**Background**

Builders of exposure, bonding and printing machines align flat work under cameras before each cycle. They need a compact positioning stage that shifts its table in X and Y, turns it in the same plane, and lets the camera look through its middle. We supply it as a module, which they bolt into their own machines.

**Goals**

- Table 160 mm square, carrying 10 kg, always horizontal.
- Travel ±5 mm in X and Y, and ±5° about the centre. Everyday corrections combine 2 mm each way with 2°.
- 20 mm/s along X and Y.
- Increments finer than 10 µm. Return from the same side within 5 µm. The camera closes the loop.
- A clear view of at least 50 mm square through the stage in every position.
- After power-up, finds its origin from any working position without touching its ends.
- A failed motor or position sensor can be changed with the stage bolted in its machine.

**Constraints**

- Within 190 × 190 × 80 mm, including movement. At most 3.5 kg.
- Host bolts: four M6 on a 157 mm square. Customers' fixtures: M5 on a 146 mm square and M4 on an 86 mm square, at corners and mid-sides.
- The host supplies 24 V DC, power electronics, controller and emergency stop.
- A pulled plug, broken sensor lead or lost sensor supply must halt the axis. A wrong command that runs the stage into its ends must not damage it.
- No cable may flex with the table.
- Clean indoor air, guarded by the host. About six corrections a minute, two shifts.
- 200 a year. Middle price: accuracy comes first, but cost counts.
- The maker is a precision machine shop with milling, turning, grinding and sheet work. Foundries, moulders, platers, electronics assemblers and motion-component dealers are within reach.

## Design

**What the brief loads**

The payload weighs 100 N. I let one corner carry all of it, because fixtures may sit off centre. The moving mass is about 12 kg with the table and slides. Halting from 20 mm/s within 0.15 mm means 0.02² / (2 × 0.00015) = 1.3 m/s², or 16 N. Accuracy, room and a run into the ends govern this design, not the working force.

**1. Three drives in one plane**

Stacked X, Y and rotary stages are the familiar answer. Three 28 mm motors above one another take 84 mm before any plate, against 80 mm allowed, and the upper motors' leads would flex. I put all three drives on the base instead. Two push along X on opposite sides and one along Y. Equal X travel shifts the table; opposite X travel with a matching Y move turns it.

Each drive acts through a corner module: a lower slide, a cross slide and a swivel. The pivots stand at ±57.5 mm. A 5° turn needs at most 57.5 × (sin 5° + 1 − cos 5°) = 5.23 mm of a slide.

**2. A fourth corner that only carries**

Three modules would define the plane, but the line between the two X pivots runs through the table's centre. Any load beyond it would overhang, with only the guides' and bearings' resistance to tilt to hold it. An undriven fourth module closes the square. A fourth drive would only fight the other three. The empty bay takes the junction board.

Four supports must agree in height, so each hub's top is ground to suit its module, to within 0.005 mm.

**3. Plates around the view**

Both plates have a 70 mm square opening. With the table shifted 5 mm each way, 60 mm square stays clear, but for its rounded corners. The table is 10 mm thick. With 100 N midway between two pivots, one 45 mm side sags 100 × 115³ / (48 × 69,000 × 3,750) = 0.012 mm. At 6 mm it would sag 0.057 mm.

The base is 11 mm: a 3 mm pocket for each module's foot, 3 mm under the screw heads and 5 mm to sink them.

**4. Slides without play, 40 mm square**

Recirculating ball carriages ripple as balls enter and leave the load. For ±6 mm I choose crossed-roller rails, 12 × 6 mm a pair, which set screws preload. The inner rails lie against a 7 mm rib and the outer ones in a channel: 7 + 2 × 12 + 2 × 4.5 = 40 mm.

With the cross slide 5.8 mm out, the lower pairs, 19 mm apart, share 100 N unevenly. The worse one takes 50 + 100 × 5.8 / 19 = 81 N.

Each swivel is one 15 × 26 × 5 mm crossed-roller bearing. It takes thrust, side load and tilt in a single width; two angular-contact bearings would need two.

**5. A drive that fits a 75 mm bay**

A 1 mm lead gives 5 µm for each full step of a 200-step motor. A 2 mm lead gives 10 µm, which isn't finer than 10, and I don't count on microsteps. 20 mm/s is 1,200 rpm.

A NEMA 11 stepper holds 0.06 N m, so the screw gives 2π × 0.06 × 0.9 / 0.001 = 339 N, about half of it when running. The load needs 16 N of that. Rotor and coupling act like another (½ × 0.025 × 0.007² + ½ × 0.007 × 0.008²) × (2π / 0.001)² = 33 kg at the screw and take 44 N. The rest is left for preload friction, which has still to be worked out, and as a guard against lost steps. In a turn, the X drives make 160 × 0.115 = 18 N m.

The motor is 30 mm long. At the neighbouring cross slide's hard stop, 0.5 mm stays free behind it, so a 32 mm motor would be struck. A servo with an encoder would be longer still, and the camera already measures the result.

A disc coupling drives a 6 mm ball screw. A matched back-to-back bearing pair fixes the screw axially in the bracket, and its far end is free.

**6. Ends that survive a wrong command**

The limit sensors trip at 5.8 mm. With 0.3 mm of setting error and 0.15 mm to halt, an axis stands by 6.25 mm. The lower hard stops follow at 6.5 mm, the upper ones at 6.7 mm. Each is a hardened 4 mm pin running in a milled slot. I estimate 280 MPa of contact pressure at a stall below, 360 MPa above and 440 MPa in a full-speed blow below. The same blow above would give about 560 MPa. 6061 dents from about 490 MPa, so an upper stop might be marked in it. Worse, all three drives together can run the idle slide or the X1 cross slide into its stop at 3 × 20 = 60 mm/s, before any limit trips. Three drives' energy gives about √3 times the force, and the pressure grows with the root of that, 1.32 times: 580 MPa at the idle slide's stop and 740 MPa at the X1 upper one. The upper blocks and the idle module's middle block are therefore of 7075-T6, which costs more but yields at 460 MPa against 275, and so dents only from about 490 × 460 / 275 = 820 MPa. For the X1 upper stop that is close, so the stops must be tested.

**7. Sensors that fail toward a halt**

Each driven carriage carries a two-bladed flag over three slotted sensors: origin and two limits. Outputs conduct while the beam is clear, so a lost supply or an open limit lead reads as a tripped limit. An open core of the origin sensor doesn't. The long blade shades the origin sensor from 2.2 mm before mid travel up to the far stop. An axis therefore always knows which way its origin lies. All three home together, Y at twice the others' speed, which keeps the free slides inside their travel.

**8. Leads that lie still**

Motors and sensors are fixed to the base. Six 2 mm leads run round the opening under four clips to the junction board, which also makes 5 V for the sensors.

**Making it at 200 a year**

- Base and table: 6061-T6, milled from stress-relieved 12 mm plate with equal skins off both faces, so that they stay flat. Seats are cut last.
- Blocks and brackets: 6061-T6, but 7075-T6 for the upper blocks and the idle module's middle block, milled and anodised. Casting tools wouldn't pay, and every working face needs cutting anyway.
- Hubs, washers, retainers and lock nuts: stainless 303, turned from bar.
- Bearing covers (C45) and flags (DC01): laser-cut sheet, blackened.
- Boards: FR4, etched and soldered.
- Bought: rails shortened to 40 mm, bearings, ball screws, couplings, motors, connectors and fasteners.

**Assembly**

1. Press the dowels into the base; fit the sensor strips and junction board.
2. Build each module upward. Rails go on their blocks first, then the blocks are stacked, cages pushed in from the end and preload set. The swivel, already clamped to its hub, follows under its retainer. Each bracket gets its bearings and cover on the bench.
3. Screw the X1, Y and X2 modules and brackets down from beneath, each in turn. Feed each ball screw in from outside, tighten its lock nut and fit its coupling. Tighten the nut's flange with the carriage run up to the bearings.
4. Fit the idle module, then the motors from the side, then plugs and clips.
5. Centre everything and lower the table; its registers and dowels draw the hubs in.

**Mounting and service**

The M6 heads lie partly under the table and carriages. Shifting the table 5 mm both ways from a corner frees that bolt. A motor draws back 6.7 mm and comes out sideways. Strip and flag come out sideways too, both together.

**Check against the brief**

- Table and hole patterns: met, 160 mm square with M5 on 146 mm and M4 on 86 mm, at corners and mid-sides.
- 10 kg: table sag 0.012 mm; whole stage to be tested.
- ±5 mm and ±5°: met, each from centre, with at most 5.23 mm of slide; the limits trip at 5.8 − 0.3 = 5.5 mm at the earliest. 2 mm each way with 2° needs 4.04 mm of slide: met. Full shift and full turn together would need 5 + 5.23 = 10.23 mm and aren't available. Whether the buyer needs them is an open question; if so, the slides and their bays must grow.
- 20 mm/s: not shown yet. At 1,200 rpm a drive needs 16 + 44 = 60 N plus its friction; that sum has to be completed, and torque at speed to be tested.
- Increments: 5 µm a full step on paper; the table's own step to be tested. Return within 5 µm: to be tested.
- View: met, over 55 mm square in every position.
- Size: met, 170 × 170 × 71 mm, under 180 mm across in motion.
- Mass: about 3.0 kg by estimate; to be weighed.
- M6 pattern and 24 V: met, four 6.6 mm holes on a 157 mm square; motor drivers and sensor regulator both run from 24 V.
- Homing: to be tested.
- Halt on a sensor fault: missed. A break in the origin sensor's core alone doesn't halt an axis; the next homing then ends at the near limit. An open core reads like a shaded beam, so a small standing current must flow in it, and the junction board must open a limit signal when that current stops. The circuit, the currents at which it switches and its room on the board have still to be worked out. Halting on the other faults is to be tested.
- Run into the ends: at risk. On paper no stop dents, but the X1 upper one, in 7075, comes to 740 of 820 MPa, and the driven slides' lower ones, in 6061, to 440 of 490 MPa; to be tested. The idle slide and the X1 cross slide have no sensors, so a wrong mix of drives can reach their stops. A full-speed blow, about 800 N from one drive and √3 × 800 = 1,390 N from all three together, also loads the ball screws, their nuts and bearings; it must be checked against their static ratings before release.
- Still cables: met, all six leads are fast to the base.
- Motor and sensor change: provided for; to be tried with real tools. A module or bracket needs the stage unbolted, as its screws are underneath.
- Duty: to be tested. The sides are open and rely on the host's guard.
- Cost: not costed. Shortened rails, individually ground hubs and the 7075-T6 blocks add to it.

One supply risk remains. At the far stop the screw's tip lies 2.5 mm inside the nut's flange. The nut must be ordered without balls in its last 5 mm, which leaves 2.5 turns in reserve. The screw's maker has to confirm this.

The model below doesn't have the monitoring of the origin sensors' cores. This holds up its release, because the brief allows no unnoticed break.

design.py (build123d, millimetres) builds the pieces and their assembly, and ends with product, the parts list, where each made piece names the folder of its shop programs. Its other words: bodies: what moves as one, the first standing still; joins: how the copies of a body hold; joints: a tree, each at 0 in the pose drawn; stops: copies that meet at the end of a range; loops: pins that close a linkage; couples: gears, screws, belts and cables; cables: drawn only; order: each copy with the way it comes from, and how far; show: about six seconds of the product at work; carries: the load of its use; yearly: how many are made in a year; spec: the ratings, loads, sizes and flows of such a product; drives: what moves each axis; tools: tool points with their payload; unit: two parts of one bought reducer or screw. Part 1 of 2:

FILE: design.py
"""XXY alignment stage: a 160 mm hollow table on four slide-slide-swivel modules, three of them driven."""
from math import cos, radians, sin, tan

from build123d import *


# ---- Metric threads and their holes
PITCH = {1.6: 0.35, 2: 0.4, 2.5: 0.45, 3: 0.5, 4: 0.7, 5: 0.8}
CLEAR = {1.6: 1.8, 2: 2.4, 3: 3.4, 4: 4.5, 6: 6.6}
COUNTERBORE = {2: 4.4, 3: 6.2, 4: 8, 6: 11}
CAP_HEAD = {1.6: (3, 1.5), 2: (3.8, 1.5), 2.5: (4.5, 2), 3: (5.5, 2.5), 4: (7, 3)}  # ISO 4762: head, key
SUNK_HEAD = 2.24  # ISO 10642: head over thread diameter
RUN_OUT = 2  # pitches of drilled hole under a blind thread
POINT = 0.3  # length of a 118 degree drill point over its diameter
LEAD_IN = 0.3
PRESS = 0.02  # off the diameter of a pin's seat
DOWEL, DOWEL_L, DOWEL_IN, DOWEL_DEPTH, DOWEL_SLIP = 3, 8, 4, 5.5, 3.02

# ---- Plates
BASE, BASE_T = 170, 11
TABLE, TABLE_T, TABLE_CHAMFER = 160, 10, 1
PLATE_R = 5
PLATE_GAP = 50
APERTURE, APERTURE_R, APERTURE_CHAMFER = 70, 2, 0.5
BOLT_SQUARE, BOLT_SINK = 157, 7  # M6 cap screws of the host machine
OUTER_SQUARE, INNER_SQUARE = 146, 86  # M5 and M4 holes for the work, whose screws may enter 9 mm at most
TABLE_SINK = 3.3
FOOT_SINK = 5  # M4 heads under the base
SPARE_BASE_HOLES = [(80.5, -24.5), (80.5, -6)]
SMALL_TAP = 4.5  # depth of the M1.6 and M2 threads for the junction board, clips and flags

# ---- Corner module: origin under its swivel on the top of the base, x along the lower slide
PIVOT = 57.5
TURNS = {"X1": 0, "X2": 180, "Y": 270, "idle": 90}  # the pinwheel
DRIVEN = ["X1", "X2", "Y"]
BLOCK, BLOCK_CHAMFER = 40, 1
TRAVEL, SWING = 5, 5  # each way: millimetres, or degrees about the table's centre
# SWING takes 5.23 of each slide, a limit trips within 0.3 of its place, and the drive halts from 20 mm/s in 0.15.
LIMIT = 5.8  # each way, to the limit sensors
LOWER_STOP, UPPER_STOP = 6.5, 6.7  # each way, to the hard stops

# Crossed-roller guide of size 2 (THK VR2, NB SV2): the 45 mm rail, bought shortened by 2.5 at each end to the blocks' length
RAIL_PAIR, RAIL_W, RAIL_H = 12, 5.6, 6
RAIL_HOLE_EDGE, RAIL_HOLE_PITCH, RAIL_THREAD, RAIL_SINK = 2.5, 15, 3, 2  # each hole takes an M3 screw, or lets an M2 screw pass
RAIL_TAP = 5
ROLLER, ROLLER_PITCH, ROLLERS = 2, 4, 7
CAGE_L, CAGE_T, CAGE_H = 28, 0.4, 5.4
VEE = 1.45  # half the diagonal of the roller track
STOPPER_D, STOPPER_H = 5.5, 1.3
STOPPER_L, STOPPER_TAP = 2.5, 3.2
RIB_W, RIB_H = 7, 4
RELIEF = 0.5  # over and under the rails that pass by
PRELOAD_GAP = 0.2  # behind the rail that the set screws push
LOWER_RAIL_Z, UPPER_RAIL_Z = 2.5, 25.5
TRACK = RIB_W / 2 + RAIL_PAIR / 2
CHANNEL = RIB_W / 2 + RAIL_PAIR
INNER_LINE, OUTER_LINE = RIB_W / 2 + RAIL_HOLE_EDGE, CHANNEL - RAIL_HOLE_EDGE
RAIL_HOLES = (-RAIL_HOLE_PITCH, 0, RAIL_HOLE_PITCH)
LOWER_INNER_HOLES = [(x, s * INNER_LINE) for s in (-1, 1) for x in RAIL_HOLES]
LOWER_OUTER_HOLES = [(x, s * OUTER_LINE) for s in (-1, 1) for x in RAIL_HOLES]
# The cross rails are held at their ends: their middles lie between ball nut and swivel
UPPER_INNER_HOLES = [(s * INNER_LINE, y) for s in (-1, 1) for y in RAIL_HOLES[::2]]
UPPER_OUTER_HOLES = [(s * OUTER_LINE, y) for s in (-1, 1) for y in RAIL_HOLES[::2]]
OUTER_GRIP = 8  # upper block under the heads of its rails' screws

# Hard stops: a hardened pin in each rib runs in a slot above it. At the 335 N stall it presses the lower slot's end
# with 280 MPa, with 440 MPa in an 800 N blow at full speed, and the upper slot's end with 360 MPa; 6061 dents from 490 MPa.
# All three drives together reach 580 MPa in the idle block and 740 MPa in the X1 upper block: idle and upper blocks are of 7075, which dents from 820 MPa.
STOP_PIN, STOP_PIN_L, STOP_SLOT_W = 4, 12, 4.3
LOWER_PIN_REACH, UPPER_PIN_REACH, PIN_HEADROOM = 3, 2, 0.4  # into the slot, and from the tip to its roof
LOWER_PIN_DEPTH, UPPER_PIN_DEPTH = (STOP_PIN_L - (RAIL_H + RELIEF - RIB_H) - reach for reach in (LOWER_PIN_REACH, UPPER_PIN_REACH))
LOWER_SLOT_DEPTH, UPPER_SLOT_DEPTH = LOWER_PIN_REACH + PIN_HEADROOM, UPPER_PIN_REACH + PIN_HEADROOM
# A pressed pin swells its rib. Both flanks are eased beside it, so that the rails lie on the true lands at the rib's ends.
EASE, EASE_L, EASE_R = 0.2, 12, 6
EASE_SPAN = RIB_W + 2 * (EASE_R - EASE)

# Lower block
FOOT_W, FOOT_R, FOOT_DEPTH, FOOT_PLAY = RIB_W + 2 * RAIL_W, 3, 3, 0.2  # let into the base
FOOT_SCREWS, FOOT_DOWELS = [(-14, 0), (10, 0)], [(0, 0), (16.5, 0)]  # it goes on one way round only
STOP_PIN_AT = (-5.5, 0)

# Middle block
MIDDLE_Z0, MIDDLE_Z1 = 3.5, UPPER_RAIL_Z - RELIEF
AXIS_Z = 17
NUT_SLOT_W, NUT_SLOT_DEPTH, NUT_SEAT_D, NUT_SEAT_DEPTH = 24.6, 3, 24.5, 4
NUT_BORE = 12.5  # the nut floats 0.2 each way on its screws until it has found the ball screw's line
NUT_BORE_DEPTH, SCREW_BORE, NUT_TAP = 11.7, 7, 7.5
LOWER_PRELOAD, LOWER_PRELOAD_Z = [8 * (k - 1.5) for k in range(4)], 6
SIDE_HOLES, SIDE_HOLE_Z, SIDE_TAP = [10 * (k - 1.5) for k in range(4)], 14, 3
SET_SCREW_L = 3
UPPER_PIN_AT = (0, 7)  # beside the screw bore
NOSE_RELIEF, NOSE_RELIEF_W, NOSE_RELIEF_R = 4.5, 24.6, 3.2  # passes over the bearing cover at the end of the stroke

# Upper block and swivel
UPPER_Z0, UPPER_Z1 = 26, 49.5
UPPER_PRELOAD, UPPER_PRELOAD_Z = [8.5 * (k - 2) for k in range(5)], 29.3
BACK_HOLES, BACK_HOLE_Z = (-5, 5), 28.5
SWIVEL_BORE, SWIVEL_D, SWIVEL_W, SWIVEL_Z = 15, 26, 5, 38.2
WELL_D, WELL_Z = 23, 35.3
CLAMP_GAP = 0.3  # left under each retainer, washer and cover, so that it bears on its bearing ring
RECESS_D = 35.6
RETAINER_D, RETAINER_BORE, RETAINER_T, RETAINER_SPIGOT, RETAINER_PCD, RETAINER_TAP = 35, 22.5, 3, 1, 31, 5.8
RECESS_Z = SWIVEL_Z + SWIVEL_W + RETAINER_SPIGOT - CLAMP_GAP
HUB_D, HUB_SHOULDER, HUB_NECK, HUB_JOURNAL, HUB_RECESS = 21, 18.5, 1, 4, 3
HUB_LEAD_IN = 0.8  # the table draws in a hub that stands 1.6 mm and 8 degrees off
HUB_H = PLATE_GAP + HUB_RECESS - SWIVEL_Z - SWIVEL_W
HUB_PCD = 15
HUB_TAP, HUB_CENTRE_TAP = 5.1, 5.5
CLOCK_R, CLOCK_ANGLE, CLOCK_DOWEL_L, CLOCK_HOLE, CLOCK_DEPTH = 6.5, 45, 6, 3.1, 3  # a dowel of the table clocks each hub
CLOCK_AT = (CLOCK_R * cos(radians(CLOCK_ANGLE)), CLOCK_R * sin(radians(CLOCK_ANGLE)))
WASHER_T, WASHER_SPIGOT = 2.5, SWIVEL_W - HUB_JOURNAL - CLAMP_GAP
PILOT_PLAY = 0.05  # off the diameter of the hub's and motor's pilots, and twice that off the washer's and retainer's spigots

# ---- Drive: origin under the motor's face on the top of the base, x along the screw
MOTOR_X = 1  # from the middle of the bay; 7.2 is free behind the motor, and its shaft leaves the bracket after 6.3
MOTOR, MOTOR_L, MOTOR_CAP, MOTOR_CHAMFER = 28, 30, 7, 1.5  # NEMA 11 with the short stack (28HB30); the bay takes no longer one
MOTOR_HOLES, MOTOR_PILOT, MOTOR_PILOT_H, MOTOR_SHAFT, MOTOR_SHAFT_L, MOTOR_TAP = 23, 22, 2, 5, 6.3, 3.5  # NEMA 11 face; the shaft is cut to order
MOTOR_SOCKET, MOTOR_SOCKET_X, MOTOR_PLUG_CAP = (7.5, 5, 14), -26, (9, 4.6, 1.5)
MOTOR_PLUG, MOTOR_PLUG_IN = (6, 3.2), 4
MOTOR_PLUG_AT = (MOTOR_SOCKET_X, -(MOTOR + MOTOR_SOCKET[1]) / 2, MOTOR_SOCKET[2] / 2)  # the socket's mouth, from the motor's axis
PLATE_T, PLATE_H, PLATE_HOLE = 5.5, AXIS_Z + MOTOR / 2, 2.7
TROUGH_END, TROUGH_H = 20.5, 23
TROUGH_BORE, TROUGH_DEPTH, PILOT_DEPTH = 18, 21.5, 2.5
WINDOW_END, WINDOW_W, WINDOW_Z, WINDOW_R = 20, 19, 19, 3
KEY_WAY = 3  # for a key to the coupling's first clamp screw, so that the motor is changed in place
NOSE_W, NOSE_H, NOSE_CHAMFER = 20, 25, 2.5
KEEL_W, KEEL_H, KEEL_R = 18, 10, 3.2  # narrowed for the lower motor screws and the outer rails
REBATE_W, REBATE_H = 2.7, 2.2  # keeps the sensor lead down, out of the rails' way
# The bearings are a matched pair, back to back. Their inner rings are ground short: the lock nut draws them together,
# as they stand here, which sets the preload and leaves no end play. The pair may be up to 0.2 under its width.
BEARING_BORE, BEARING_D, BEARING_W, BEARING_X, SHOULDER_BORE = 4, 11, 4, 23, 9
COVER_X = BEARING_X + 2 * BEARING_W
NOSE_END = COVER_X - CLAMP_GAP  # the cover bears on the outer rings alone; its screws take 0.15 N m, crosswise, with threadlocker
COVER_T, COVER_H, COVER_BORE, COVER_TAP = 2.9, 2 * (NOSE_H - AXIS_Z), 8, 5.8
COVER_HOLES = [(-6.5, -4.5), (6.5, -4.5), (6.5, 4.5), (-6.5, 4.5)]
BRACKET_SCREWS, BRACKET_TAP = [(11, 0), (25, 0)], 7.2
BRACKET_DOWELS = [(5, -5.5), (24, 5.5)]
LOCK_NUT_AF, LOCK_NUT_T, LOCK_PITCH = 12, 2.5, 0.5
COLLAR_D, COLLAR_L = 6, 1.8  # of the lock nut, on the inner ring
LOCK_NUT_L = LOCK_NUT_T + COLLAR_L
LOCK_NUT_X = BEARING_X - LOCK_NUT_L
COUPLING_D, COUPLING_L, COUPLING_HUB, COUPLING_X = 16, 16, 5, 2.4
CLAMP_OFFSET, CLAMP_SEAT, CLAMP_SLIT = 5, 2.5, 0.5
SCREW_D, SCREW_LEAD, SCREW_TIP = 6, 1, 80
SCREW_END_D, SCREW_END_X, SCREW_PLAIN = 3, 13, 16
SCREW_FLATS, SCREW_FLATS_L, SCREW_FLATS_X = 5, 6, 38.5  # hold the screw against the lock nut's torque
NUT_D, NUT_L, FLANGE_D, FLANGE_FLATS, FLANGE_T, FLANGE_PCD = 12, 15, 24, 16, 3.5, 18  # 0601 miniature ball nut
NUT_BLANK = 5  # no balls run this near the flange's face: at the far stop 2.5 turns of track are left beyond them
FLANGE_HOLES = [(FLANGE_PCD / 2 * cos(radians(a)), FLANGE_PCD / 2 * sin(radians(a))) for a in (30, 150, 210, 330)]

# ---- Sensor strip and flag, in the module's frame
PCB_T = 1.6
BASE_EDGE = PIVOT - BASE / 2
STRIP_L, STRIP_W, STRIP_X, STRIP_R, STRIP_PLAY, STRIP_RECESS = 32, 16.5, -2.7, 3, 0.3, 2.5
STRIP_Y = BASE_EDGE + STRIP_W / 2
STRIP_SCREWS = [(-9, -21.2), (7, -21.2)]
STRIP_TAP = 3.5
SENSOR, SENSOR_SLOT, SENSOR_FLOOR = (3.5, 5.4, 3.3), 1.4, 0.9
SENSOR_X, SENSOR_Y, SENSOR_PITCH = -4.5, -24.2, 8
SENSORS = [(SENSOR_X + k * SENSOR_PITCH, SENSOR_Y) for k in (-1, 0, 1)]  # origin, far limit, near limit
STRIP_SOCKET, STRIP_SOCKET_AT = (4.2, 7, 2.9), (-14.4, -15.6)  # JST SH
STRIP_PLUG, STRIP_PLUG_IN = (5, 6, 2), 3
PLUG_WAY, PLUG_WAY_X, PLUG_WAY_DEPTH = (9, 7.4, 1.7), -20, 1  # the carriage uncovers the plug at its far limit
FLAG_T, FLAG_R, FLAG_DROP, FLAG_FOOT_W, FLAG_TOOTH = 0.5, 0.5, 3, 4.2, 3
# The long blade shades the origin sensor from 2.2 short of mid-travel right up to the far stop, so an axis always knows
# on which side of its origin it stands. It also trips the far limit; the short blade trips the near one.
FLAG_END = SENSOR_X + SENSOR_PITCH + LIMIT + FLAG_TOOTH
FLAG_BLADES = [(-BLOCK / 2, SENSOR_X - LIMIT), (FLAG_END - FLAG_TOOTH, FLAG_END)]
FLAG_Y = -17.8
# A spanner slackens the flag from the side: it is then set in its forks, or drawn out together with the sensor strip.
FLAG_SCREWS, FLAG_FORK = [(0, FLAG_Y), (8, FLAG_Y)], 2.2

# ---- Junction board: origin in the middle of its underside
BOARD_W, BOARD_L, BOARD_X, BOARD_Z = 26, 42, 54.5, 3
BOARD_HOLE = 2.2
BOARD_SCREWS = [(-10.5, -18.5), (10.5, -18.5), (10.5, 18.5), (-10.5, 18.5)]
HEADER_PITCH, HEADER_W, HEADER_H, HEADER_FLOOR, HEADER_WALL, MATED_H = 1.25, 3.2, 4.2, 1.2, 0.4, 5.7  # Molex PicoBlade
HEADERS = {  # poles, x, y, turn
    "X1": (9, -1, -18, 0), "X2": (9, -1, 18, 180), "Y": (9, -10.4, -8.9, 270),
    "drivers": (12, -10.4, 7.1, 270), "signals": (11, 10.4, 7.7, 90)}
PLUG_GRIP = 0.04  # friction lock of a plug in its socket
REGULATOR, REGULATOR_AT = (6.1, 6.5, 2.3), (3.4, 2.5)  # TO-252

# ---- Leads, clipped round the aperture
LEAD_D, LEAD_BEND, LEAD_Z, LEAD_LOOP, LEAD_SPLIT = 2, 6, 1, 17, 2.8
LEAD_ARCH = PLATE_H + LEAD_D  # over a motor
LANES = [APERTURE / 2 + k * LEAD_D for k in (1, 2, 3)]
ALLEY = MOTOR_X + NOSE_END - REBATE_W + REBATE_H / 2
SWERVES = {"motor": (LANES[2], 37), "sensors": (42.5, 37)}  # where the Y leads run aslant past the aperture's corners
LEAD_RISES = {"X1": {"motor": (42, -26.8), "sensors": (50.5, -28.8)}, "X2": {"motor": (LANES[2], 24.5), "sensors": (LANES[1], 21.3)},
              "Y": {"motor": (LANES[0], 4), "sensors": (LANES[1], -24.8)}}
CLIP_Y, CLIP_W, CLIP_T = 45.2, 4, 0.8
CLIP_SCREWS = [(24.5, -CLIP_Y), (-24.5, CLIP_Y), (-32.5, -CLIP_Y), (32, CLIP_Y)]
CLIP_SKEW = 10  # the last clip follows three leads into their bend, and keeps them out of the aperture and under the idle carriage
CLIP_TURNS = [0, 180, 0, 180 - CLIP_SKEW]
DROP_LANE, DROP_AHEAD = 41.5, 3  # the X2 motor's lead comes down nearer the motor's face, so that it lies flat at that clip

ON_FLOOR = (Align.CENTER, Align.CENTER, Align.MIN)
HANGING = (Align.CENTER, Align.CENTER, Align.MAX)


# ---------------------------------------------------------------- features
def level(z):
    return Plane.XY.offset(z)


def underside(z, points):
    """Places on a face that looks down."""
    return [Location((x, y, z), (180, 0, 0)) for x, y in points]


def end_face(x, z, way=1):
    """A face square to x that looks toward way, with its own y upright."""
    return Plane((x, 0, z), x_dir=(0, way, 0), z_dir=(way, 0, 0))


def square_pattern(side):
    """Corners and mid-sides of a square, in order round it."""
    return [(i * side / 2, j * side / 2) for i, j in ((-1, -1), (0, -1), (1, -1), (1, 0), (1, 1), (0, 1), (-1, 1), (-1, 0))]


def cross_pattern(circle):
    return [(circle / 2, 0), (0, circle / 2), (-circle / 2, 0), (0, -circle / 2)]


def turned(axis, x, y, z=0):
    """A point or direction of the X1 corner, carried round the pinwheel to another."""
    return [round(c, 4) + 0 for c in Vector(x, y, z).rotate(Axis.Z, TURNS[axis])]


def pinwheel(points, x0=PIVOT, axes=TURNS):
    """Points of a module (or, from MOTOR_X, of a drive) on the plates."""
    return [tuple(turned(a, x0 + x, y - PIVOT)[:2]) for a in axes for x, y in points]


def drilled(d, depth):
    Cylinder(d / 2, depth, align=HANGING, mode=Mode.SUBTRACT)


def seat(d, depth, lead=LEAD_IN):
    """A bore with a lead-in chamfer."""
    drilled(d, depth)
    Cone(d / 2, d / 2 + lead, lead, align=HANGING, mode=Mode.SUBTRACT)


def pin_seat(d, depth):
    """A reamed press fit with a flat floor, on which the pin is pressed home."""
    seat(d - PRESS, depth)


def tapped(d, depth):
    """A blind thread and the drilled hole under it."""
    drilled(d, depth)
    drilled(d - PITCH[d], depth + RUN_OUT * PITCH[d])


def rims(part, d, *heights):
    """The circular edges of diameter d at these heights."""
    return [e for e in part.edges().filter_by(GeomType.CIRCLE)
            if abs(e.radius - d / 2) < 1e-3 and any(abs(e.arc_center.Z - z) < 1e-3 for z in heights)]


def lips(part, along, z, *sides):
    """The straight edges along X or Y at height z that lie so far to the side."""
    return [e for e in part.edges().filter_by(along) if abs(e.center().Z - z) < 1e-3
            and any(abs((e.center().Y if along == Axis.X else e.center().X) - side) < 1e-3 for side in sides)]


BASE_BOLTS = square_pattern(BOLT_SQUARE)[::2]
BASE_SCREWS = pinwheel(FOOT_SCREWS) + pinwheel(BRACKET_SCREWS, MOTOR_X, DRIVEN)
FOOT_DOWEL_HOLES = pinwheel(FOOT_DOWELS)
BRACKET_DOWEL_HOLES = pinwheel(BRACKET_DOWELS, MOTOR_X, DRIVEN)
BASE_M2 = [(BOARD_X + x, y) for x, y in BOARD_SCREWS] + SPARE_BASE_HOLES + CLIP_SCREWS
BASE_M1_6 = pinwheel(STRIP_SCREWS, axes=DRIVEN)
TABLE_SCREWS = pinwheel(cross_pattern(HUB_PCD))
TABLE_DOWELS = pinwheel([CLOCK_AT])


# ---------------------------------------------------------------- made pieces
def make_base():
    with BuildPart() as base:
        with BuildSketch():
            RectangleRounded(BASE, BASE, PLATE_R)
            RectangleRounded(APERTURE, APERTURE, APERTURE_R, mode=Mode.SUBTRACT)
        extrude(amount=BASE_T)
        with BuildSketch(level(BASE_T)):  # pockets for the lower blocks
            with Locations([Rot(Z=turn) * Pos(PIVOT, -PIVOT) for turn in TURNS.values()]):
                RectangleRounded(BLOCK + 2 * FOOT_PLAY, FOOT_W + 2 * FOOT_PLAY, FOOT_R + FOOT_PLAY)
        extrude(amount=-FOOT_DEPTH, mode=Mode.SUBTRACT)
        with BuildSketch(level(BASE_T)):  # recesses for the sensor strips, open to the edge
            with Locations([Rot(Z=TURNS[a]) * Pos(PIVOT + STRIP_X, -BASE / 2) for a in DRIVEN]):
                RectangleRounded(STRIP_L + 2 * STRIP_PLAY, 2 * (STRIP_W + STRIP_PLAY), STRIP_R + STRIP_PLAY)
        extrude(amount=-STRIP_RECESS, mode=Mode.SUBTRACT)
        with BuildSketch(level(BASE_T)):
            with Locations([Rot(Z=TURNS[a]) * Pos(PIVOT + PLUG_WAY_X, STRIP_SOCKET_AT[1] - PIVOT) for a in DRIVEN]):
                RectangleRounded(*PLUG_WAY)
        extrude(amount=-PLUG_WAY_DEPTH, mode=Mode.SUBTRACT)
        with Locations(level(BASE_T)):
            with Locations(BASE_BOLTS):
                drilled(CLEAR[6], BASE_T)
                drilled(COUNTERBORE[6], BOLT_SINK)
            with Locations(BRACKET_DOWEL_HOLES):
                pin_seat(DOWEL, DOWEL_IN)
            with Locations(BASE_M2):
                tapped(2, SMALL_TAP)
        with Locations(level(BASE_T - STRIP_RECESS)), Locations(BASE_M1_6):
            tapped(1.6, STRIP_TAP)
        with Locations(level(BASE_T - FOOT_DEPTH)), Locations(FOOT_DOWEL_HOLES):
            pin_seat(DOWEL, DOWEL_IN)
        with Locations(underside(0, BASE_SCREWS)):
            drilled(CLEAR[4], BASE_T)
            drilled(COUNTERBORE[4], FOOT_SINK)
    return base.part


def make_table():
    with BuildPart() as table:
        with BuildSketch():
            RectangleRounded(TABLE, TABLE, PLATE_R)
            RectangleRounded(APERTURE, APERTURE, APERTURE_R, mode=Mode.SUBTRACT)
        extrude(amount=TABLE_T)
        chamfer(table.faces().sort_by(Axis.Z)[-1].outer_wire().edges(), TABLE_CHAMFER)
        chamfer(table.faces().sort_by(Axis.Z)[-1].inner_wires()[0].edges(), APERTURE_CHAMFER)
        with Locations(level(TABLE_T)):
            with Locations(square_pattern(OUTER_SQUARE)):
                drilled(5, TABLE_T)
            with Locations(square_pattern(INNER_SQUARE)):
                drilled(4, TABLE_T)
            with Locations(TABLE_SCREWS):
                drilled(CLEAR[3], TABLE_T)
                seat(COUNTERBORE[3], TABLE_SINK)
        with Locations(underside(0, pinwheel([(0, 0)]))):  # registers for the hubs
            seat(HUB_D, HUB_RECESS, HUB_LEAD_IN)
        with Locations(underside(HUB_RECESS, TABLE_DOWELS)):
            pin_seat(DOWEL, DOWEL_IN)
    return table.part


def make_lower_block():
    top = LOWER_RAIL_Z + RIB_H
    with BuildPart() as block:
        with BuildSketch(level(-FOOT_DEPTH)):
            RectangleRounded(BLOCK, FOOT_W, FOOT_R)
        extrude(amount=FOOT_DEPTH + LOWER_RAIL_Z)
        with Locations(level(LOWER_RAIL_Z)):
            Box(BLOCK, RIB_W, RIB_H, align=ON_FLOOR)
            with Locations(LOWER_INNER_HOLES):
                drilled(2, FOOT_DEPTH + LOWER_RAIL_Z)
        chamfer(lips(block, Axis.X, top, -RIB_W / 2, RIB_W / 2), LEAD_IN)
        with BuildSketch(level(top)), Locations(STOP_PIN_AT), GridLocations(0, EASE_SPAN, 1, 2):
            SlotCenterToCenter(EASE_L, 2 * EASE_R)
        extrude(amount=-RIB_H, mode=Mode.SUBTRACT)
        with Locations(level(top)), Locations(STOP_PIN_AT):
            pin_seat(STOP_PIN, LOWER_PIN_DEPTH)
        with Locations(underside(-FOOT_DEPTH, FOOT_SCREWS)):
            drilled(4, FOOT_DEPTH + top)
        with Locations(underside(-FOOT_DEPTH, FOOT_DOWELS)):
            seat(DOWEL_SLIP, FOOT_DEPTH + top)
    return block.part


def make_idle_block():
    """The middle block of the corner that has no drive."""
    ceiling, top = LOWER_RAIL_Z + RAIL_H, UPPER_RAIL_Z + RIB_H
    with BuildPart() as block:
        with BuildSketch(level(MIDDLE_Z0)) as plan:
            Rectangle(BLOCK, BLOCK)
            chamfer(plan.vertices(), BLOCK_CHAMFER)
        extrude(amount=MIDDLE_Z1 - MIDDLE_Z0)
        with Locations(level(MIDDLE_Z1)):  # seats and rib of the cross slide
            Box(2 * TRACK, BLOCK, RELIEF, align=ON_FLOOR)
            Box(RIB_W, BLOCK, RELIEF + RIB_H, align=ON_FLOOR)
        with Locations((0, -PRELOAD_GAP / 2, ceiling)):  # channel of the lower slide
            Box(BLOCK, 2 * CHANNEL + PRELOAD_GAP, RAIL_H, align=HANGING, mode=Mode.SUBTRACT)
        with Locations(level(ceiling)):
            Box(BLOCK, 2 * TRACK, RELIEF, align=ON_FLOOR, mode=Mode.SUBTRACT)
        chamfer(lips(block, Axis.X, MIDDLE_Z0, -CHANNEL - PRELOAD_GAP, CHANNEL) + lips(block, Axis.Y, top, -RIB_W / 2, RIB_W / 2), LEAD_IN)
        with BuildSketch(level(ceiling + RELIEF)), Locations(STOP_PIN_AT):  # hard stop
            SlotOverall(STOP_PIN + 2 * LOWER_STOP, STOP_SLOT_W)
        extrude(amount=LOWER_SLOT_DEPTH, mode=Mode.SUBTRACT)
        with BuildSketch(level(top)), Locations(UPPER_PIN_AT), GridLocations(EASE_SPAN, 0, 2, 1):
            SlotCenterToCenter(EASE_L, 2 * EASE_R, rotation=90)
        extrude(amount=-RIB_H, mode=Mode.SUBTRACT)
        with Locations(level(top)), Locations(UPPER_PIN_AT):
            pin_seat(STOP_PIN, UPPER_PIN_DEPTH)
        with Locations(underside(ceiling, LOWER_OUTER_HOLES)):
            tapped(2, RAIL_TAP)
        with Locations(level(UPPER_RAIL_Z)), Locations(UPPER_INNER_HOLES):
            tapped(2, RAIL_TAP)
        with Locations(Plane.XZ.offset(BLOCK / 2)):
            with Locations([(x, LOWER_PRELOAD_Z) for x in LOWER_PRELOAD]):
                drilled(2, BLOCK / 2 - CHANNEL)
            with Locations([(x, SIDE_HOLE_Z) for x in SIDE_HOLES]):
                tapped(1.6, SIDE_TAP)
    return block.part


def make_middle_block():
    with BuildPart() as block:
        add(make_idle_block())
        with BuildSketch(), Locations((NOSE_RELIEF - BLOCK / 2, 0)):
            RectangleRounded(BLOCK, NOSE_RELIEF_W, NOSE_RELIEF_R, align=(Align.MAX, Align.CENTER))
        extrude(amount=MIDDLE_Z1, mode=Mode.SUBTRACT)
        with Locations(end_face(BLOCK / 2, AXIS_Z)):
            Box(NUT_SLOT_W, BLOCK, NUT_SLOT_DEPTH, align=HANGING, mode=Mode.SUBTRACT)
            drilled(NUT_SEAT_D, NUT_SEAT_DEPTH)
        with Locations(end_face(BLOCK / 2 - NUT_SEAT_DEPTH, AXIS_Z)):  # seat of the 0601 ball nut
            seat(NUT_BORE, NUT_BORE_DEPTH)
            drilled(SCREW_BORE, BLOCK)
            with Locations(FLANGE_HOLES):
                tapped(3, NUT_TAP)
        with Locations(underside(MIDDLE_Z0, FLAG_SCREWS)):
            tapped(1.6, SMALL_TAP)
    return block.part


def make_upper_block():
    ceiling = UPPER_RAIL_Z + RAIL_H
    with BuildPart() as block:
        with BuildSketch(level(UPPER_Z0)) as plan:
            Rectangle(BLOCK, BLOCK)
            chamfer(plan.vertices(), BLOCK_CHAMFER)
        extrude(amount=UPPER_Z1 - UPPER_Z0)
        with Locations((PRELOAD_GAP / 2, 0, ceiling)):  # channel of the cross slide
            Box(2 * CHANNEL + PRELOAD_GAP, BLOCK, RAIL_H, align=HANGING, mode=Mode.SUBTRACT)
        with Locations(level(ceiling)):
            Box(2 * TRACK, BLOCK, RELIEF, align=ON_FLOOR, mode=Mode.SUBTRACT)
        chamfer(lips(block, Axis.Y, UPPER_Z0, -CHANNEL, CHANNEL + PRELOAD_GAP), LEAD_IN)
        with BuildSketch(level(ceiling + RELIEF)), Locations(UPPER_PIN_AT):  # hard stop
            SlotOverall(STOP_PIN + 2 * UPPER_STOP, STOP_SLOT_W, rotation=90)
        extrude(amount=UPPER_SLOT_DEPTH, mode=Mode.SUBTRACT)
        with Locations(level(UPPER_Z1)):
            seat(RECESS_D, UPPER_Z1 - RECESS_Z)
            with Locations(UPPER_OUTER_HOLES):
                drilled(CLEAR[RAIL_THREAD], UPPER_Z1 - ceiling)
                drilled(COUNTERBORE[RAIL_THREAD], UPPER_Z1 - ceiling - OUTER_GRIP)
        with Locations(level(RECESS_Z)):  # H7 seat of the swivel bearing
            seat(SWIVEL_D, RECESS_Z - SWIVEL_Z)
            drilled(WELL_D, RECESS_Z - WELL_Z)
            with Locations(cross_pattern(RETAINER_PCD)):
                tapped(2, RETAINER_TAP)
        with Locations(end_face(BLOCK / 2, UPPER_PRELOAD_Z)), Locations([(y, 0) for y in UPPER_PRELOAD]):
            drilled(2.5, BLOCK / 2 - CHANNEL)
        with Locations(end_face(-BLOCK / 2, BACK_HOLE_Z, -1)), Locations([(y, 0) for y in BACK_HOLES]):
            drilled(1.6, BLOCK / 2 - CHANNEL)
    return block.part


def make_swivel_hub():
    """z = 0 is the shoulder on the inner ring; the journal is k5. The top is ground to suit its module, so that all four stand equally high within 0.005."""
    with BuildPart() as hub:
        Cylinder(SWIVEL_BORE / 2, HUB_JOURNAL, align=HANGING)
        Cylinder(HUB_SHOULDER / 2, HUB_NECK, align=ON_FLOOR)
        with Locations(level(HUB_NECK)):
            Cylinder((HUB_D - PILOT_PLAY) / 2, HUB_H - HUB_NECK, align=ON_FLOOR)
        chamfer(rims(hub, SWIVEL_BORE, -HUB_JOURNAL), LEAD_IN)
        chamfer(rims(hub, HUB_D - PILOT_PLAY, HUB_H), HUB_LEAD_IN)
        with Locations(level(HUB_H)):
            with Locations(cross_pattern(HUB_PCD)):
                tapped(3, HUB_TAP)
            with Locations(CLOCK_AT):
                seat(CLOCK_HOLE, CLOCK_DEPTH, HUB_LEAD_IN)
                with Locations(level(-CLOCK_DEPTH)):
                    Cone(0, CLOCK_HOLE / 2, POINT * CLOCK_HOLE, align=HANGING, mode=Mode.SUBTRACT)
        with Locations(underside(-HUB_JOURNAL, [(0, 0)])):
            tapped(3, HUB_CENTRE_TAP)
    return hub.part


def make_clamp_washer():
    """z = 0 is the face on the inner ring."""
    with BuildPart() as washer:
        Cylinder(HUB_SHOULDER / 2, WASHER_T, align=HANGING)
        Cylinder((SWIVEL_BORE - 2 * PILOT_PLAY) / 2, WASHER_SPIGOT, align=ON_FLOOR)
        chamfer(washer.edges().sort_by(Axis.Z)[-1], LEAD_IN)
        with Locations(underside(-WASHER_T, [(0, 0)])):
            seat(CLEAR[3], WASHER_T + WASHER_SPIGOT, (3 * SUNK_HEAD - CLEAR[3]) / 2)
    return washer.part


def make_retainer():
    """z = 0 is the face on the outer ring."""
    with BuildPart() as ring:
        Cylinder((SWIVEL_D - 2 * PILOT_PLAY) / 2, RETAINER_SPIGOT, align=ON_FLOOR)
        chamfer(ring.edges().sort_by(Axis.Z)[0], LEAD_IN)
        with Locations(level(RETAINER_SPIGOT + RETAINER_T)):
            Cylinder(RETAINER_D / 2, RETAINER_T, align=HANGING)
            drilled(RETAINER_BORE, RETAINER_SPIGOT + RETAINER_T)
            with Locations(cross_pattern(RETAINER_PCD)):
                drilled(CLEAR[2], RETAINER_T)
    return ring.part


def make_drive_bracket():
    with BuildPart() as bracket:
        with BuildSketch(Plane.YZ) as plate:  # motor plate
            Rectangle(MOTOR, PLATE_H, align=(Align.CENTER, Align.MIN))
            chamfer(plate.vertices().group_by(Axis.Y)[-1], MOTOR_CHAMFER)
        extrude(amount=PLATE_T)
        with BuildSketch(Plane.YZ):  # trough round the coupling
            Rectangle(MOTOR, TROUGH_H, align=(Align.CENTER, Align.MIN))
        extrude(amount=TROUGH_END)
        with BuildSketch(Plane.YZ.offset(TROUGH_END)) as nose:  # bearing housing
            Rectangle(NOSE_W, NOSE_H, align=(Align.CENTER, Align.MIN))
            chamfer(nose.vertices().group_by(Axis.Y)[-1], NOSE_CHAMFER)
        extrude(amount=NOSE_END - TROUGH_END)
        with BuildSketch(Plane.YZ.offset(PLATE_T)):  # way for a driver to the lower motor screws
            with Locations([(s * (KEEL_W / 2 + KEEL_H), 0) for s in (-1, 1)]):
                RectangleRounded(2 * KEEL_H, 2 * KEEL_H, KEEL_R)
        extrude(amount=NOSE_END, mode=Mode.SUBTRACT)
        with BuildSketch(level(WINDOW_Z)), Locations(((PLATE_T + WINDOW_END) / 2, 0)):
            RectangleRounded(WINDOW_END - PLATE_T, WINDOW_W, WINDOW_R)
        extrude(amount=TROUGH_H - WINDOW_Z, mode=Mode.SUBTRACT)
        with BuildSketch(level(TROUGH_H)):  # open over the lock nut and the first clamp screw
            with Locations((PLATE_T, 0)):
                Rectangle(TROUGH_DEPTH - PLATE_T, MOTOR, align=(Align.MIN, Align.CENTER))
            SlotCenterPoint((PLATE_T + KEY_WAY / 2, CLAMP_OFFSET), (COUPLING_X + COUPLING_HUB / 2, CLAMP_OFFSET), KEY_WAY)
        extrude(amount=PLATE_H - TROUGH_H, mode=Mode.SUBTRACT)
        with Locations((NOSE_END, 0)):
            Box(2 * REBATE_W, MOTOR, REBATE_H, align=ON_FLOOR, mode=Mode.SUBTRACT)
        with Locations(end_face(0, AXIS_Z, -1)):  # NEMA 11 face
            seat(MOTOR_PILOT, PILOT_DEPTH)
            drilled(TROUGH_BORE, TROUGH_DEPTH)
            with GridLocations(MOTOR_HOLES, MOTOR_HOLES, 2, 2):
                drilled(PLATE_HOLE, PLATE_T)
        with Locations(end_face(NOSE_END, AXIS_Z)):  # H7 seat of the screw bearings
            seat(BEARING_D, NOSE_END - BEARING_X)
            drilled(SHOULDER_BORE, NOSE_END - TROUGH_DEPTH)
            with Locations(COVER_HOLES):
                tapped(2, COVER_TAP)
        with Locations(underside(0, BRACKET_SCREWS[:1])):
            drilled(4, AXIS_Z)
        with Locations(underside(0, BRACKET_SCREWS[1:])):
            tapped(4, BRACKET_TAP)
        with Locations(underside(0, BRACKET_DOWELS)):
            seat(DOWEL_SLIP, DOWEL_DEPTH)
    return bracket.part


def make_bearing_cover():
    with BuildPart() as cover:
        with BuildSketch() as outline:
            Rectangle(NOSE_W, COVER_H)
            chamfer(outline.vertices(), NOSE_CHAMFER)
            Circle(COVER_BORE / 2, mode=Mode.SUBTRACT)
        extrude(amount=COVER_T)
        with Locations(level(COVER_T)), Locations(COVER_HOLES):
            seat(CLEAR[2], COVER_T, (2 * SUNK_HEAD - CLEAR[2]) / 2)
    return cover.part


def make_lock_nut():
    with BuildPart() as nut:
        with BuildSketch():
            RegularPolygon(LOCK_NUT_AF / 2, 6, major_radius=False)
        extrude(amount=LOCK_NUT_T)
        Cylinder(COLLAR_D / 2, LOCK_NUT_L, align=ON_FLOOR)
        Hole(BEARING_BORE / 2)  # M4 x 0.5
    return nut.part


def make_flag():
    """Hangs under the middle block and dips into the sensors' slots"""
    blade = SENSOR_Y - FLAG_Y
    with BuildPart() as flag:
        for start, end in FLAG_BLADES:
            with BuildSketch(Plane.YZ.offset(start)) as side:
                Polygon((0, 0), (blade - FLAG_T / 2, 0), (blade - FLAG_T / 2, -FLAG_DROP), (blade + FLAG_T / 2, -FLAG_DROP),
                        (blade + FLAG_T / 2, -FLAG_T), (0, -FLAG_T), align=None)
                fillet(side.vertices().sort_by_distance((blade + FLAG_T / 2, -FLAG_T))[0], FLAG_R)
                fillet(side.vertices().sort_by_distance((blade - FLAG_T / 2, 0))[0], FLAG_R + FLAG_T)
            extrude(amount=end - start)
        with BuildSketch(), Locations((-BLOCK / 2, -BLOCK / 2 - FLAG_Y)):
            Rectangle(BLOCK / 2 + FLAG_END, FLAG_FOOT_W, align=Align.MIN)
        extrude(amount=-FLAG_T)
        with BuildSketch(), Locations([(x, -CLEAR[1.6] / 2) for x, _ in FLAG_SCREWS]):
            RectangleRounded(FLAG_FORK, FLAG_FOOT_W, FLAG_R, align=(Align.CENTER, Align.MIN))
        extrude(amount=-FLAG_T, mode=Mode.SUBTRACT)
    return flag.part


def make_sensor_strip():
    with BuildPart() as strip:
        with BuildSketch() as outline:
            Rectangle(STRIP_L, STRIP_W)
            fillet(outline.vertices().group_by(Axis.Y)[-1], STRIP_R)
            with Locations([(x - STRIP_X, y - STRIP_Y) for x, y in STRIP_SCREWS]):
                Circle(CLEAR[1.6] / 2, mode=Mode.SUBTRACT)
        extrude(amount=PCB_T)
    return strip.part


def make_junction_board():
    with BuildPart() as board:
        with BuildSketch():
            Rectangle(BOARD_W, BOARD_L)
            with Locations(BOARD_SCREWS):
                Circle(BOARD_HOLE / 2, mode=Mode.SUBTRACT)
        extrude(amount=PCB_T)
    return board.part


# ---------------------------------------------------------------- bought units
def make_rail(side):
    """One rail of a pair, about the rollers' line. side -1: inner, counterbores up; side 1: outer, the same rail turned over."""
    middle, line = side * (RAIL_PAIR - RAIL_W) / 2, side * (RAIL_PAIR / 2 - RAIL_HOLE_EDGE)
    holes = [(x, line) for x in RAIL_HOLES]
    with BuildPart() as rail:
        with BuildSketch(Plane.YZ) as section:
            with Locations((middle, 0)):
                Rectangle(RAIL_W, RAIL_H)
            chamfer(section.vertices(), 0.2)
            RegularPolygon(VEE, 4, mode=Mode.SUBTRACT)
        extrude(amount=BLOCK / 2, both=True)
        with Locations([Pos(x, y, RAIL_H / 2) for x, y in holes] if side < 0 else underside(-RAIL_H / 2, holes)):
            drilled(RAIL_THREAD, RAIL_H)
            drilled(COUNTERBORE[2], RAIL_SINK)
        with Locations([Pos(way * BLOCK / 2, middle) * Rot(Y=way * 90) for way in (-1, 1)]):
            drilled(2.5, STOPPER_TAP)
    return rail.part


def make_roller_cage():
    with BuildPart() as cage:
        Box(CAGE_L, CAGE_T, CAGE_H)
        with Locations([Pos(X=(k - ROLLERS // 2) * ROLLER_PITCH) * Rot(X=45 * (-1) ** k) for k in range(ROLLERS)]):
            Cylinder(ROLLER / 2, ROLLER - 0.1)
    return cage.part


def make_rail_stopper():
    """The guide's end screw, which keeps the cage in; without its cross recess"""
    with BuildPart() as screw:
        Cylinder(STOPPER_D / 2, STOPPER_H, align=ON_FLOOR)
        fillet(screw.edges().sort_by(Axis.Z)[-1], 0.7)
        Cylinder(2.5 / 2, STOPPER_L, align=HANGING)
    return screw.part


def make_bearing_ring(bore, outside, width, inner):
    pitch, gap, race = (bore + outside) / 4, (outside - bore) / 12, (outside - bore) / 8
    with BuildPart() as ring:
        with BuildSketch(Plane.XZ):
            if inner:
                face, ridge = pitch - gap, race + 2 * gap - 0.04
                Polygon((bore / 2, 0), (face, 0), (face, max(width / 2 - ridge, 0.5)), (pitch + gap + race - 0.04, width / 2),
                        (face, min(width / 2 + ridge, width - 0.5)), (face, width), (bore / 2, width), align=None)
            else:
                face = pitch + gap
                Polygon((face, 0), (outside / 2, 0), (outside / 2, width), (face, width), (face, width / 2 + race * 0.75),
                        (face + race, width / 2), (face, width / 2 - race * 0.75), align=None)
        revolve(axis=Axis.Z)
        chamfer(rims(ring, bore if inner else outside, 0, width), 0.2)
    return ring.part


def make_motor():
    """Along x, its face at x = 0; the socket is on the -y side and opens upward."""
    socket = Pos(MOTOR_PLUG_AT)
    mouth = socket * keyed(*MOTOR_PLUG)
    with BuildPart() as motor:
        with BuildSketch(Plane.YZ) as stack:
            Rectangle(MOTOR, MOTOR)
            chamfer(stack.vertices(), 2 * MOTOR_CHAMFER)
        extrude(amount=-MOTOR_L)
        with BuildSketch(Plane.YZ, Plane.YZ.offset(MOTOR_CAP - MOTOR_L)) as caps:
            Rectangle(MOTOR, MOTOR)
            chamfer(caps.vertices(), MOTOR_CHAMFER)
        extrude(amount=-MOTOR_CAP)
        with Locations(end_face(0, 0)):
            Cylinder((MOTOR_PILOT - PILOT_PLAY) / 2, MOTOR_PILOT_H, align=ON_FLOOR)
            with GridLocations(MOTOR_HOLES, MOTOR_HOLES, 2, 2):
                drilled(2.5, MOTOR_TAP)
        with Locations(end_face(MOTOR_PILOT_H, 0)):
            drilled(MOTOR_SHAFT + 0.06, MOTOR_L)
        with Locations(end_face(-MOTOR_CAP, 0)):
            drilled(MOTOR / 2 + 0.4, MOTOR_L - 2 * MOTOR_CAP)
        with Locations(socket):
            Box(*MOTOR_SOCKET, align=HANGING)
        extrude(mouth, -MOTOR_PLUG_IN, mode=Mode.SUBTRACT)
    return motor.part


def make_motor_rotor():
    with BuildPart() as rotor:
        with Locations(end_face(MOTOR_SHAFT_L, 0)):
            Cylinder(MOTOR_SHAFT / 2, MOTOR_SHAFT_L + MOTOR_L - 3, align=HANGING)
        chamfer(rotor.edges().sort_by(Axis.X)[-1], LEAD_IN)
        with Locations(end_face(-MOTOR_L / 2, 0)):
            Cylinder(MOTOR / 4, MOTOR_L - 2 * MOTOR_CAP - 0.4)
    return rotor.part


CLAMPS = [(x, CLAMP_OFFSET, CLAMP_SEAT) for x in (COUPLING_HUB / 2, COUPLING_L - COUPLING_HUB / 2)]


def make_coupling():
    """Two slit clamping hubs and a spacer between two disc packs, along x."""
    with BuildPart() as coupling:
        with Locations(end_face(0, 0), end_face(COUPLING_L, 0, -1)):
            Cylinder(COUPLING_D / 2, COUPLING_HUB, align=ON_FLOOR)
        with Locations([(x, COUPLING_D / 2, 0) for x, _, _ in CLAMPS]):
            Box(COUPLING_HUB, COUPLING_D, CLAMP_SLIT, mode=Mode.SUBTRACT)
        with Locations(end_face(COUPLING_L / 2, 0)):
            Cylinder(COUPLING_D / 2, COUPLING_L - 2 * (COUPLING_HUB + CLAMP_SLIT))
            Cylinder(COUPLING_D / 2 - 2, COUPLING_L - 2 * COUPLING_HUB)
            Cylinder(MOTOR_SHAFT / 2 + 0.5, COUPLING_L - 2 * COUPLING_HUB, mode=Mode.SUBTRACT)
        with Locations(end_face(0, 0, -1)):
            drilled(MOTOR_SHAFT, COUPLING_HUB)
        with Locations(end_face(COUPLING_L, 0)):
            drilled(SCREW_END_D, COUPLING_HUB)
        with Locations(CLAMPS):
            Cylinder(2, COUPLING_D, align=ON_FLOOR, mode=Mode.SUBTRACT)
            drilled(2.2, CLAMP_SEAT)
            drilled(2, COUPLING_D)
    return coupling.part


def make_ball_screw():
    """Coupling end, M4 x 0.5 thread, bearing journal, spanner flats and ball track, along x."""
    track = COVER_X + SCREW_PLAIN
    with BuildPart() as screw:
        with BuildSketch() as half:
            for x0, x1, d in ((SCREW_END_X, LOCK_NUT_X, SCREW_END_D), (COUPLING_X + COUPLING_L, COVER_X, BEARING_BORE), (COVER_X, SCREW_TIP, SCREW_D)):
                with Locations((x0, 0)):
                    Rectangle(x1 - x0, d / 2, align=Align.MIN)
            ends = half.vertices().group_by(Axis.X)
            chamfer([ends[0].sort_by(Axis.Y)[-1], ends[-1].sort_by(Axis.Y)[-1]], LEAD_IN)
            with Locations([(track + k * SCREW_LEAD, SCREW_D / 2) for k in range(int((SCREW_TIP - track) / SCREW_LEAD))]):
                RegularPolygon(0.3, 4, mode=Mode.SUBTRACT)
        revolve(axis=Axis.X)
        with Locations([(SCREW_FLATS_X, s * (SCREW_FLATS + SCREW_D) / 2, 0) for s in (-1, 1)]):
            Box(SCREW_FLATS_L, SCREW_D, SCREW_D, mode=Mode.SUBTRACT)
    return screw.part


def make_ball_nut():
    """Along z, the flange's seat at z = 0."""
    with BuildPart() as nut:
        with BuildSketch():
            Circle(FLANGE_D / 2)
            Rectangle(FLANGE_D, FLANGE_FLATS, mode=Mode.INTERSECT)
            with Locations(FLANGE_HOLES):
                Circle(CLEAR[3] / 2, mode=Mode.SUBTRACT)
        extrude(amount=FLANGE_T)
        Cylinder(NUT_D / 2, NUT_L - FLANGE_T, align=HANGING)
        Hole(SCREW_D / 2 + 0.03)
        with Locations(level(FLANGE_T)):
            drilled(SCREW_D + 1, 0.5)
            drilled(SCREW_D + 0.2, NUT_BLANK)
    return nut.part


def make_sensor():
    with BuildPart() as sensor:
        Box(*SENSOR, align=ON_FLOOR)
        with Locations(level(SENSOR_FLOOR)):
            Box(SENSOR[0], SENSOR_SLOT, SENSOR[2], align=ON_FLOOR, mode=Mode.SUBTRACT)
    return sensor.part


def make_regulator():
    with BuildPart() as chip:
        Box(*REGULATOR, align=ON_FLOOR)
        with Locations((REGULATOR[0] / 2, 0)):  # tab
            Box(2, 5.2, 0.5, align=ON_FLOOR)
        with Locations([(-REGULATOR[0] / 2, y) for y in (-2.3, 2.3)]):  # legs
            Box(5.4, 0.8, 0.5, align=ON_FLOOR)
    return chip.part


def keyed(length, width):
    """A plug's section: two corners are cut off, so it goes in one way only."""
    with BuildSketch() as section:
        Rectangle(length, width)
        chamfer(section.vertices().group_by(Axis.Y)[-1], 0.6)
    return section.sketch


def header_length(poles):
    return (poles - 1) * HEADER_PITCH + 3


def make_header(poles):
    mouth = keyed(header_length(poles) - 2 * HEADER_WALL, HEADER_W - 2 * HEADER_WALL)
    with BuildPart() as header:
        Box(header_length(poles), HEADER_W, HEADER_H, align=ON_FLOOR)
        extrude(level(HEADER_FLOOR) * mouth, HEADER_H, mode=Mode.SUBTRACT)
    return header.part


def make_axis_plug():
    length = header_length(HEADERS["X1"][0])
    nose = keyed(length - 2 * HEADER_WALL, HEADER_W - 2 * HEADER_WALL + PLUG_GRIP)
    with BuildPart() as plug:
        extrude(level(HEADER_FLOOR) * nose, HEADER_H - HEADER_FLOOR)
        with Locations(level(HEADER_H)):
            Box(length, HEADER_W, MATED_H - HEADER_H, align=ON_FLOOR)
    return plug.part


STRIP_MOUTH = end_face(STRIP_PLUG_IN - STRIP_SOCKET[0] / 2, STRIP_SOCKET[2] / 2, -1)


def make_strip_socket():
    mouth = keyed(*STRIP_PLUG[1:])
    with BuildPart() as socket:
        Box(*STRIP_SOCKET, align=ON_FLOOR)
        extrude(STRIP_MOUTH * mouth, STRIP_PLUG_IN, mode=Mode.SUBTRACT)
    return socket.part


def make_strip_plug():
    nose = keyed(STRIP_PLUG[1], STRIP_PLUG[2] + PLUG_GRIP)
    with BuildPart() as plug:
        extrude(STRIP_MOUTH * nose, STRIP_PLUG[0])
    return plug.part

def make_motor_plug():
    nose = keyed(MOTOR_PLUG[0], MOTOR_PLUG[1] + PLUG_GRIP)
    with BuildPart() as plug:
        extrude(nose, -MOTOR_PLUG_IN)
        Box(*MOTOR_PLUG_CAP, align=ON_FLOOR)
    return plug.part


def make_cable_clip():
    """Screwed down at the origin; its bridge spans three leads."""
    near, far = CLIP_Y - LANES[2] - 1.1, CLIP_Y - LANES[0] + 1.1
    with BuildPart() as clip:
        with BuildSketch(Plane.YZ):
            Polygon((-CLIP_W / 2, 0), (near, 0), (near, 2 * LEAD_Z), (far, 2 * LEAD_Z), (far, 0.4), (far + 0.4, 0.4),
                    (far + 0.4, 2 * LEAD_Z + CLIP_T), (near - CLIP_T, 2 * LEAD_Z + CLIP_T), (near - CLIP_T, CLIP_T), (-CLIP_W / 2, CLIP_T), align=None)
        extrude(amount=CLIP_W / 2, both=True)
        Hole(BOARD_HOLE / 2)
    return clip.part


def make_board_spacer():
    with BuildPart() as spacer:
        Cylinder(2, BOARD_Z, align=ON_FLOOR)
        Hole(BOARD_HOLE / 2)
    return spacer.part


# ---------------------------------------------------------------- standard parts
def make_cap_screw(d, length):
    head, key = CAP_HEAD[d]
    with BuildPart() as screw:
        Cylinder(head / 2, d, align=ON_FLOOR)
        chamfer(screw.edges().sort_by(Axis.Z)[-1], d / 10)
        Cylinder(d / 2, length, align=HANGING)
        with BuildSketch(level(d)):
            RegularPolygon(key / 2, 6, major_radius=False)
        extrude(amount=-0.55 * d, mode=Mode.SUBTRACT)
    return screw.part


def make_sunk_screw(d, length, key):
    with BuildPart() as screw:
        Cone(d / 2, d * SUNK_HEAD / 2, d * (SUNK_HEAD - 1) / 2, align=HANGING)
        Cylinder(d / 2, length, align=HANGING)
        with BuildSketch():
            RegularPolygon(key / 2, 6, major_radius=False)
        extrude(amount=-0.44 * d, mode=Mode.SUBTRACT)
    return screw.part


def make_pan_screw(d, length):
    with BuildPart() as screw:
        Cylinder(d, 0.8 * d, align=ON_FLOOR)
        fillet(screw.edges().sort_by(Axis.Z)[-1], 0.45 * d)
        Cylinder(d / 2, length, align=HANGING)
        with BuildSketch(level(0.8 * d)):
            Rectangle(d, d / 5)
            Rectangle(d / 5, d)
        extrude(amount=-d / 2, mode=Mode.SUBTRACT)
    return screw.part


def make_hex_screw(d, length, flats, head):
    with BuildPart() as screw:
        with BuildSketch():
            RegularPolygon(flats / 2, 6, major_radius=False)
        extrude(amount=head)
        Cylinder(d / 2, length, align=HANGING)
    return screw.part


def make_set_screw(d, key):
    with BuildPart() as screw:
        Cylinder(d / 2, SET_SCREW_L, align=HANGING)
        chamfer(screw.edges().sort_by(Axis.Z)[0], d / 8)
        with BuildSketch():
            RegularPolygon(key / 2, 6, major_radius=False)
        extrude(amount=-1.2, mode=Mode.SUBTRACT)
    return screw.part


def make_dowel(d, length):
    """Both ends have the standard's 15 degree lead."""
    r, taper = d / 2, d / 6
    end = r - taper * tan(radians(15))
    with BuildPart() as pin:
        with BuildSketch(Plane.XZ):
            Polygon((0, 0), (end, 0), (r, taper), (r, length - taper), (end, length), (0, length), align=None)
        revolve(axis=Axis.Z)
    return pin.part


# ---------------------------------------------------------------- places
MODULES = [Rot(Z=turn) * Pos(PIVOT, -PIVOT, BASE_T) for turn in TURNS.values()]
DRIVEN_MODULES = MODULES[:len(DRIVEN)]
BRACKETS = [Rot(Z=TURNS[a]) * Pos(MOTOR_X, -PIVOT, BASE_T) for a in DRIVEN]
SHAFTS = [b * Pos(Z=AXIS_Z) for b in BRACKETS]
# Four rail pairs a module: two below, then two across above
GUIDES = [m * Rot(Z=turn) * Pos(0, TRACK, z + RAIL_H / 2) for m in MODULES
          for turn, z in ((0, LOWER_RAIL_Z), (180, LOWER_RAIL_Z), (90, UPPER_RAIL_Z), (270, UPPER_RAIL_Z))]
NUT_SEATS = [m * end_face(BLOCK / 2 - NUT_SEAT_DEPTH, AXIS_Z).location for m in DRIVEN_MODULES]
STRIP_TOPS = [m * Pos(Z=PCB_T - STRIP_RECESS) for m in DRIVEN_MODULES]
BOARD_TOP = Pos(BOARD_X, 0, BASE_T + BOARD_Z + PCB_T)
HEADER_PLACES = {name: BOARD_TOP * Pos(x, y) * Rot(Z=turn) for name, (_, x, y, turn) in HEADERS.items()}
CLIPS = [Pos(x, y, BASE_T) * Rot(Z=turn) for (x, y), turn in zip(CLIP_SCREWS, CLIP_TURNS)]
TOP = BASE_T + PLATE_GAP + TABLE_T


def on_axis(x):
    """Sets a piece that is built along z on the screw's axis."""
    return end_face(x, 0).location


def rail_ends(side):
    return [g * Pos(way * BLOCK / 2, side * (RAIL_PAIR - RAIL_W) / 2) * Rot(Y=way * 90) for g in GUIDES for way in (1, -1)]


if __name__ == "__main__":
    lower_block, middle_block, upper_block, bracket = make_lower_block(), make_middle_block(), make_upper_block(), make_drive_bracket()
    hub, washer, retainer = make_swivel_hub(), make_clamp_washer(), make_retainer()
    cover, lock_nut, flag, strip = make_bearing_cover(), make_lock_nut(), make_flag(), make_sensor_strip()
    inner_rail, outer_rail, cage, stopper = make_rail(-1), make_rail(1), make_roller_cage(), make_rail_stopper()
    swivel_inner, swivel_outer = (make_bearing_ring(SWIVEL_BORE, SWIVEL_D, SWIVEL_W, inner) for inner in (True, False))
    bearing_inner, bearing_outer = (make_bearing_ring(BEARING_BORE, BEARING_D, BEARING_W, inner) for inner in (True, False))
    motor, rotor, coupling, ball_screw, ball_nut = make_motor(), make_motor_rotor(), make_coupling(), make_ball_screw(), make_ball_nut()
    sensor, strip_socket, strip_plug, motor_plug = make_sensor(), make_strip_socket(), make_strip_plug(), make_motor_plug()
    axis_header, axis_plug, clip, board_spacer = make_header(HEADERS["X1"][0]), make_axis_plug(), make_cable_clip(), make_board_spacer()
    m2x6, m2x8, m25x8 = make_cap_screw(2, 6), make_cap_screw(2, 8), make_cap_screw(2.5, 8)
    m3x8, m3x10, m3x12, m4x12 = make_cap_screw(3, 8), make_cap_screw(3, 10), make_cap_screw(3, 12), make_cap_screw(4, 12)
    sunk_m2x8, sunk_m3x8, pan_m2x8 = make_sunk_screw(2, 8, 1.3), make_sunk_screw(3, 8, 2), make_pan_screw(2, 8)
    m16x4, m2x4, hex_m16x3 = make_cap_screw(1.6, 4), make_cap_screw(2, 4), make_hex_screw(1.6, 3, 3.2, 1.1)
    set_m2, set_m25 = make_set_screw(2, 0.9), make_set_screw(2.5, 1.3)
    dowel, clock_dowel, stop_pin = make_dowel(DOWEL, DOWEL_L), make_dowel(DOWEL, CLOCK_DOWEL_L), make_dowel(STOP_PIN, STOP_PIN_L)

    assembly = Compound(children=[
        Location((0, 0, 0)) * make_base(),  # Base-1
        Location((0, 0, BASE_T + PLATE_GAP)) * make_table(),  # Table-1
        *[Pos(x, y, TOP - TABLE_SINK) * m3x8 for x, y in TABLE_SCREWS],  # Table screw
        *[m * Pos(*CLOCK_AT, PLATE_GAP + HUB_RECESS + DOWEL_IN - CLOCK_DOWEL_L) * clock_dowel for m in MODULES],  # Table dowel
        *[p * m4x12 for p in underside(FOOT_SINK, BASE_SCREWS)],  # Base screw
        *[m * lower_block for m in MODULES],  # Lower block
        *[m * middle_block for m in DRIVEN_MODULES],  # Middle block
        MODULES[-1] * make_idle_block(),  # Idle block-1
        *[m * upper_block for m in MODULES],  # Upper block
        *[m * Pos(x, y, -FOOT_DEPTH - DOWEL_IN) * dowel for m in MODULES for x, y in FOOT_DOWELS],  # Block dowel
        *[m * Pos(*STOP_PIN_AT, LOWER_RAIL_Z + RIB_H - LOWER_PIN_DEPTH) * stop_pin for m in MODULES],  # Lower stop pin
        *[m * Pos(*UPPER_PIN_AT, UPPER_RAIL_Z + RIB_H - UPPER_PIN_DEPTH) * stop_pin for m in MODULES],  # Upper stop pin
        *[g * inner_rail for g in GUIDES],  # Inner rail
        *[g * outer_rail for g in GUIDES],  # Outer rail
        *[g * cage for g in GUIDES],  # Roller cage
        *[p * stopper for p in rail_ends(-1)],  # Inner rail stopper
        *[p * stopper for p in rail_ends(1)],  # Outer rail stopper
        *[m * Pos(x, y, LOWER_RAIL_Z + RAIL_H - RAIL_SINK) * m2x8 for m in MODULES for x, y in LOWER_INNER_HOLES],  # Lower inner screw
        *[m * Pos(x, y, UPPER_RAIL_Z + RAIL_H - RAIL_SINK) * m2x8 for m in MODULES for x, y in UPPER_INNER_HOLES],  # Upper inner screw
        *[m * p * m2x8 for m in MODULES for p in underside(LOWER_RAIL_Z + RAIL_SINK, LOWER_OUTER_HOLES)],  # Lower outer screw
        *[m * Pos(x, y, UPPER_RAIL_Z + RAIL_H + OUTER_GRIP) * m3x12 for m in MODULES for x, y in UPPER_OUTER_HOLES],  # Upper outer screw
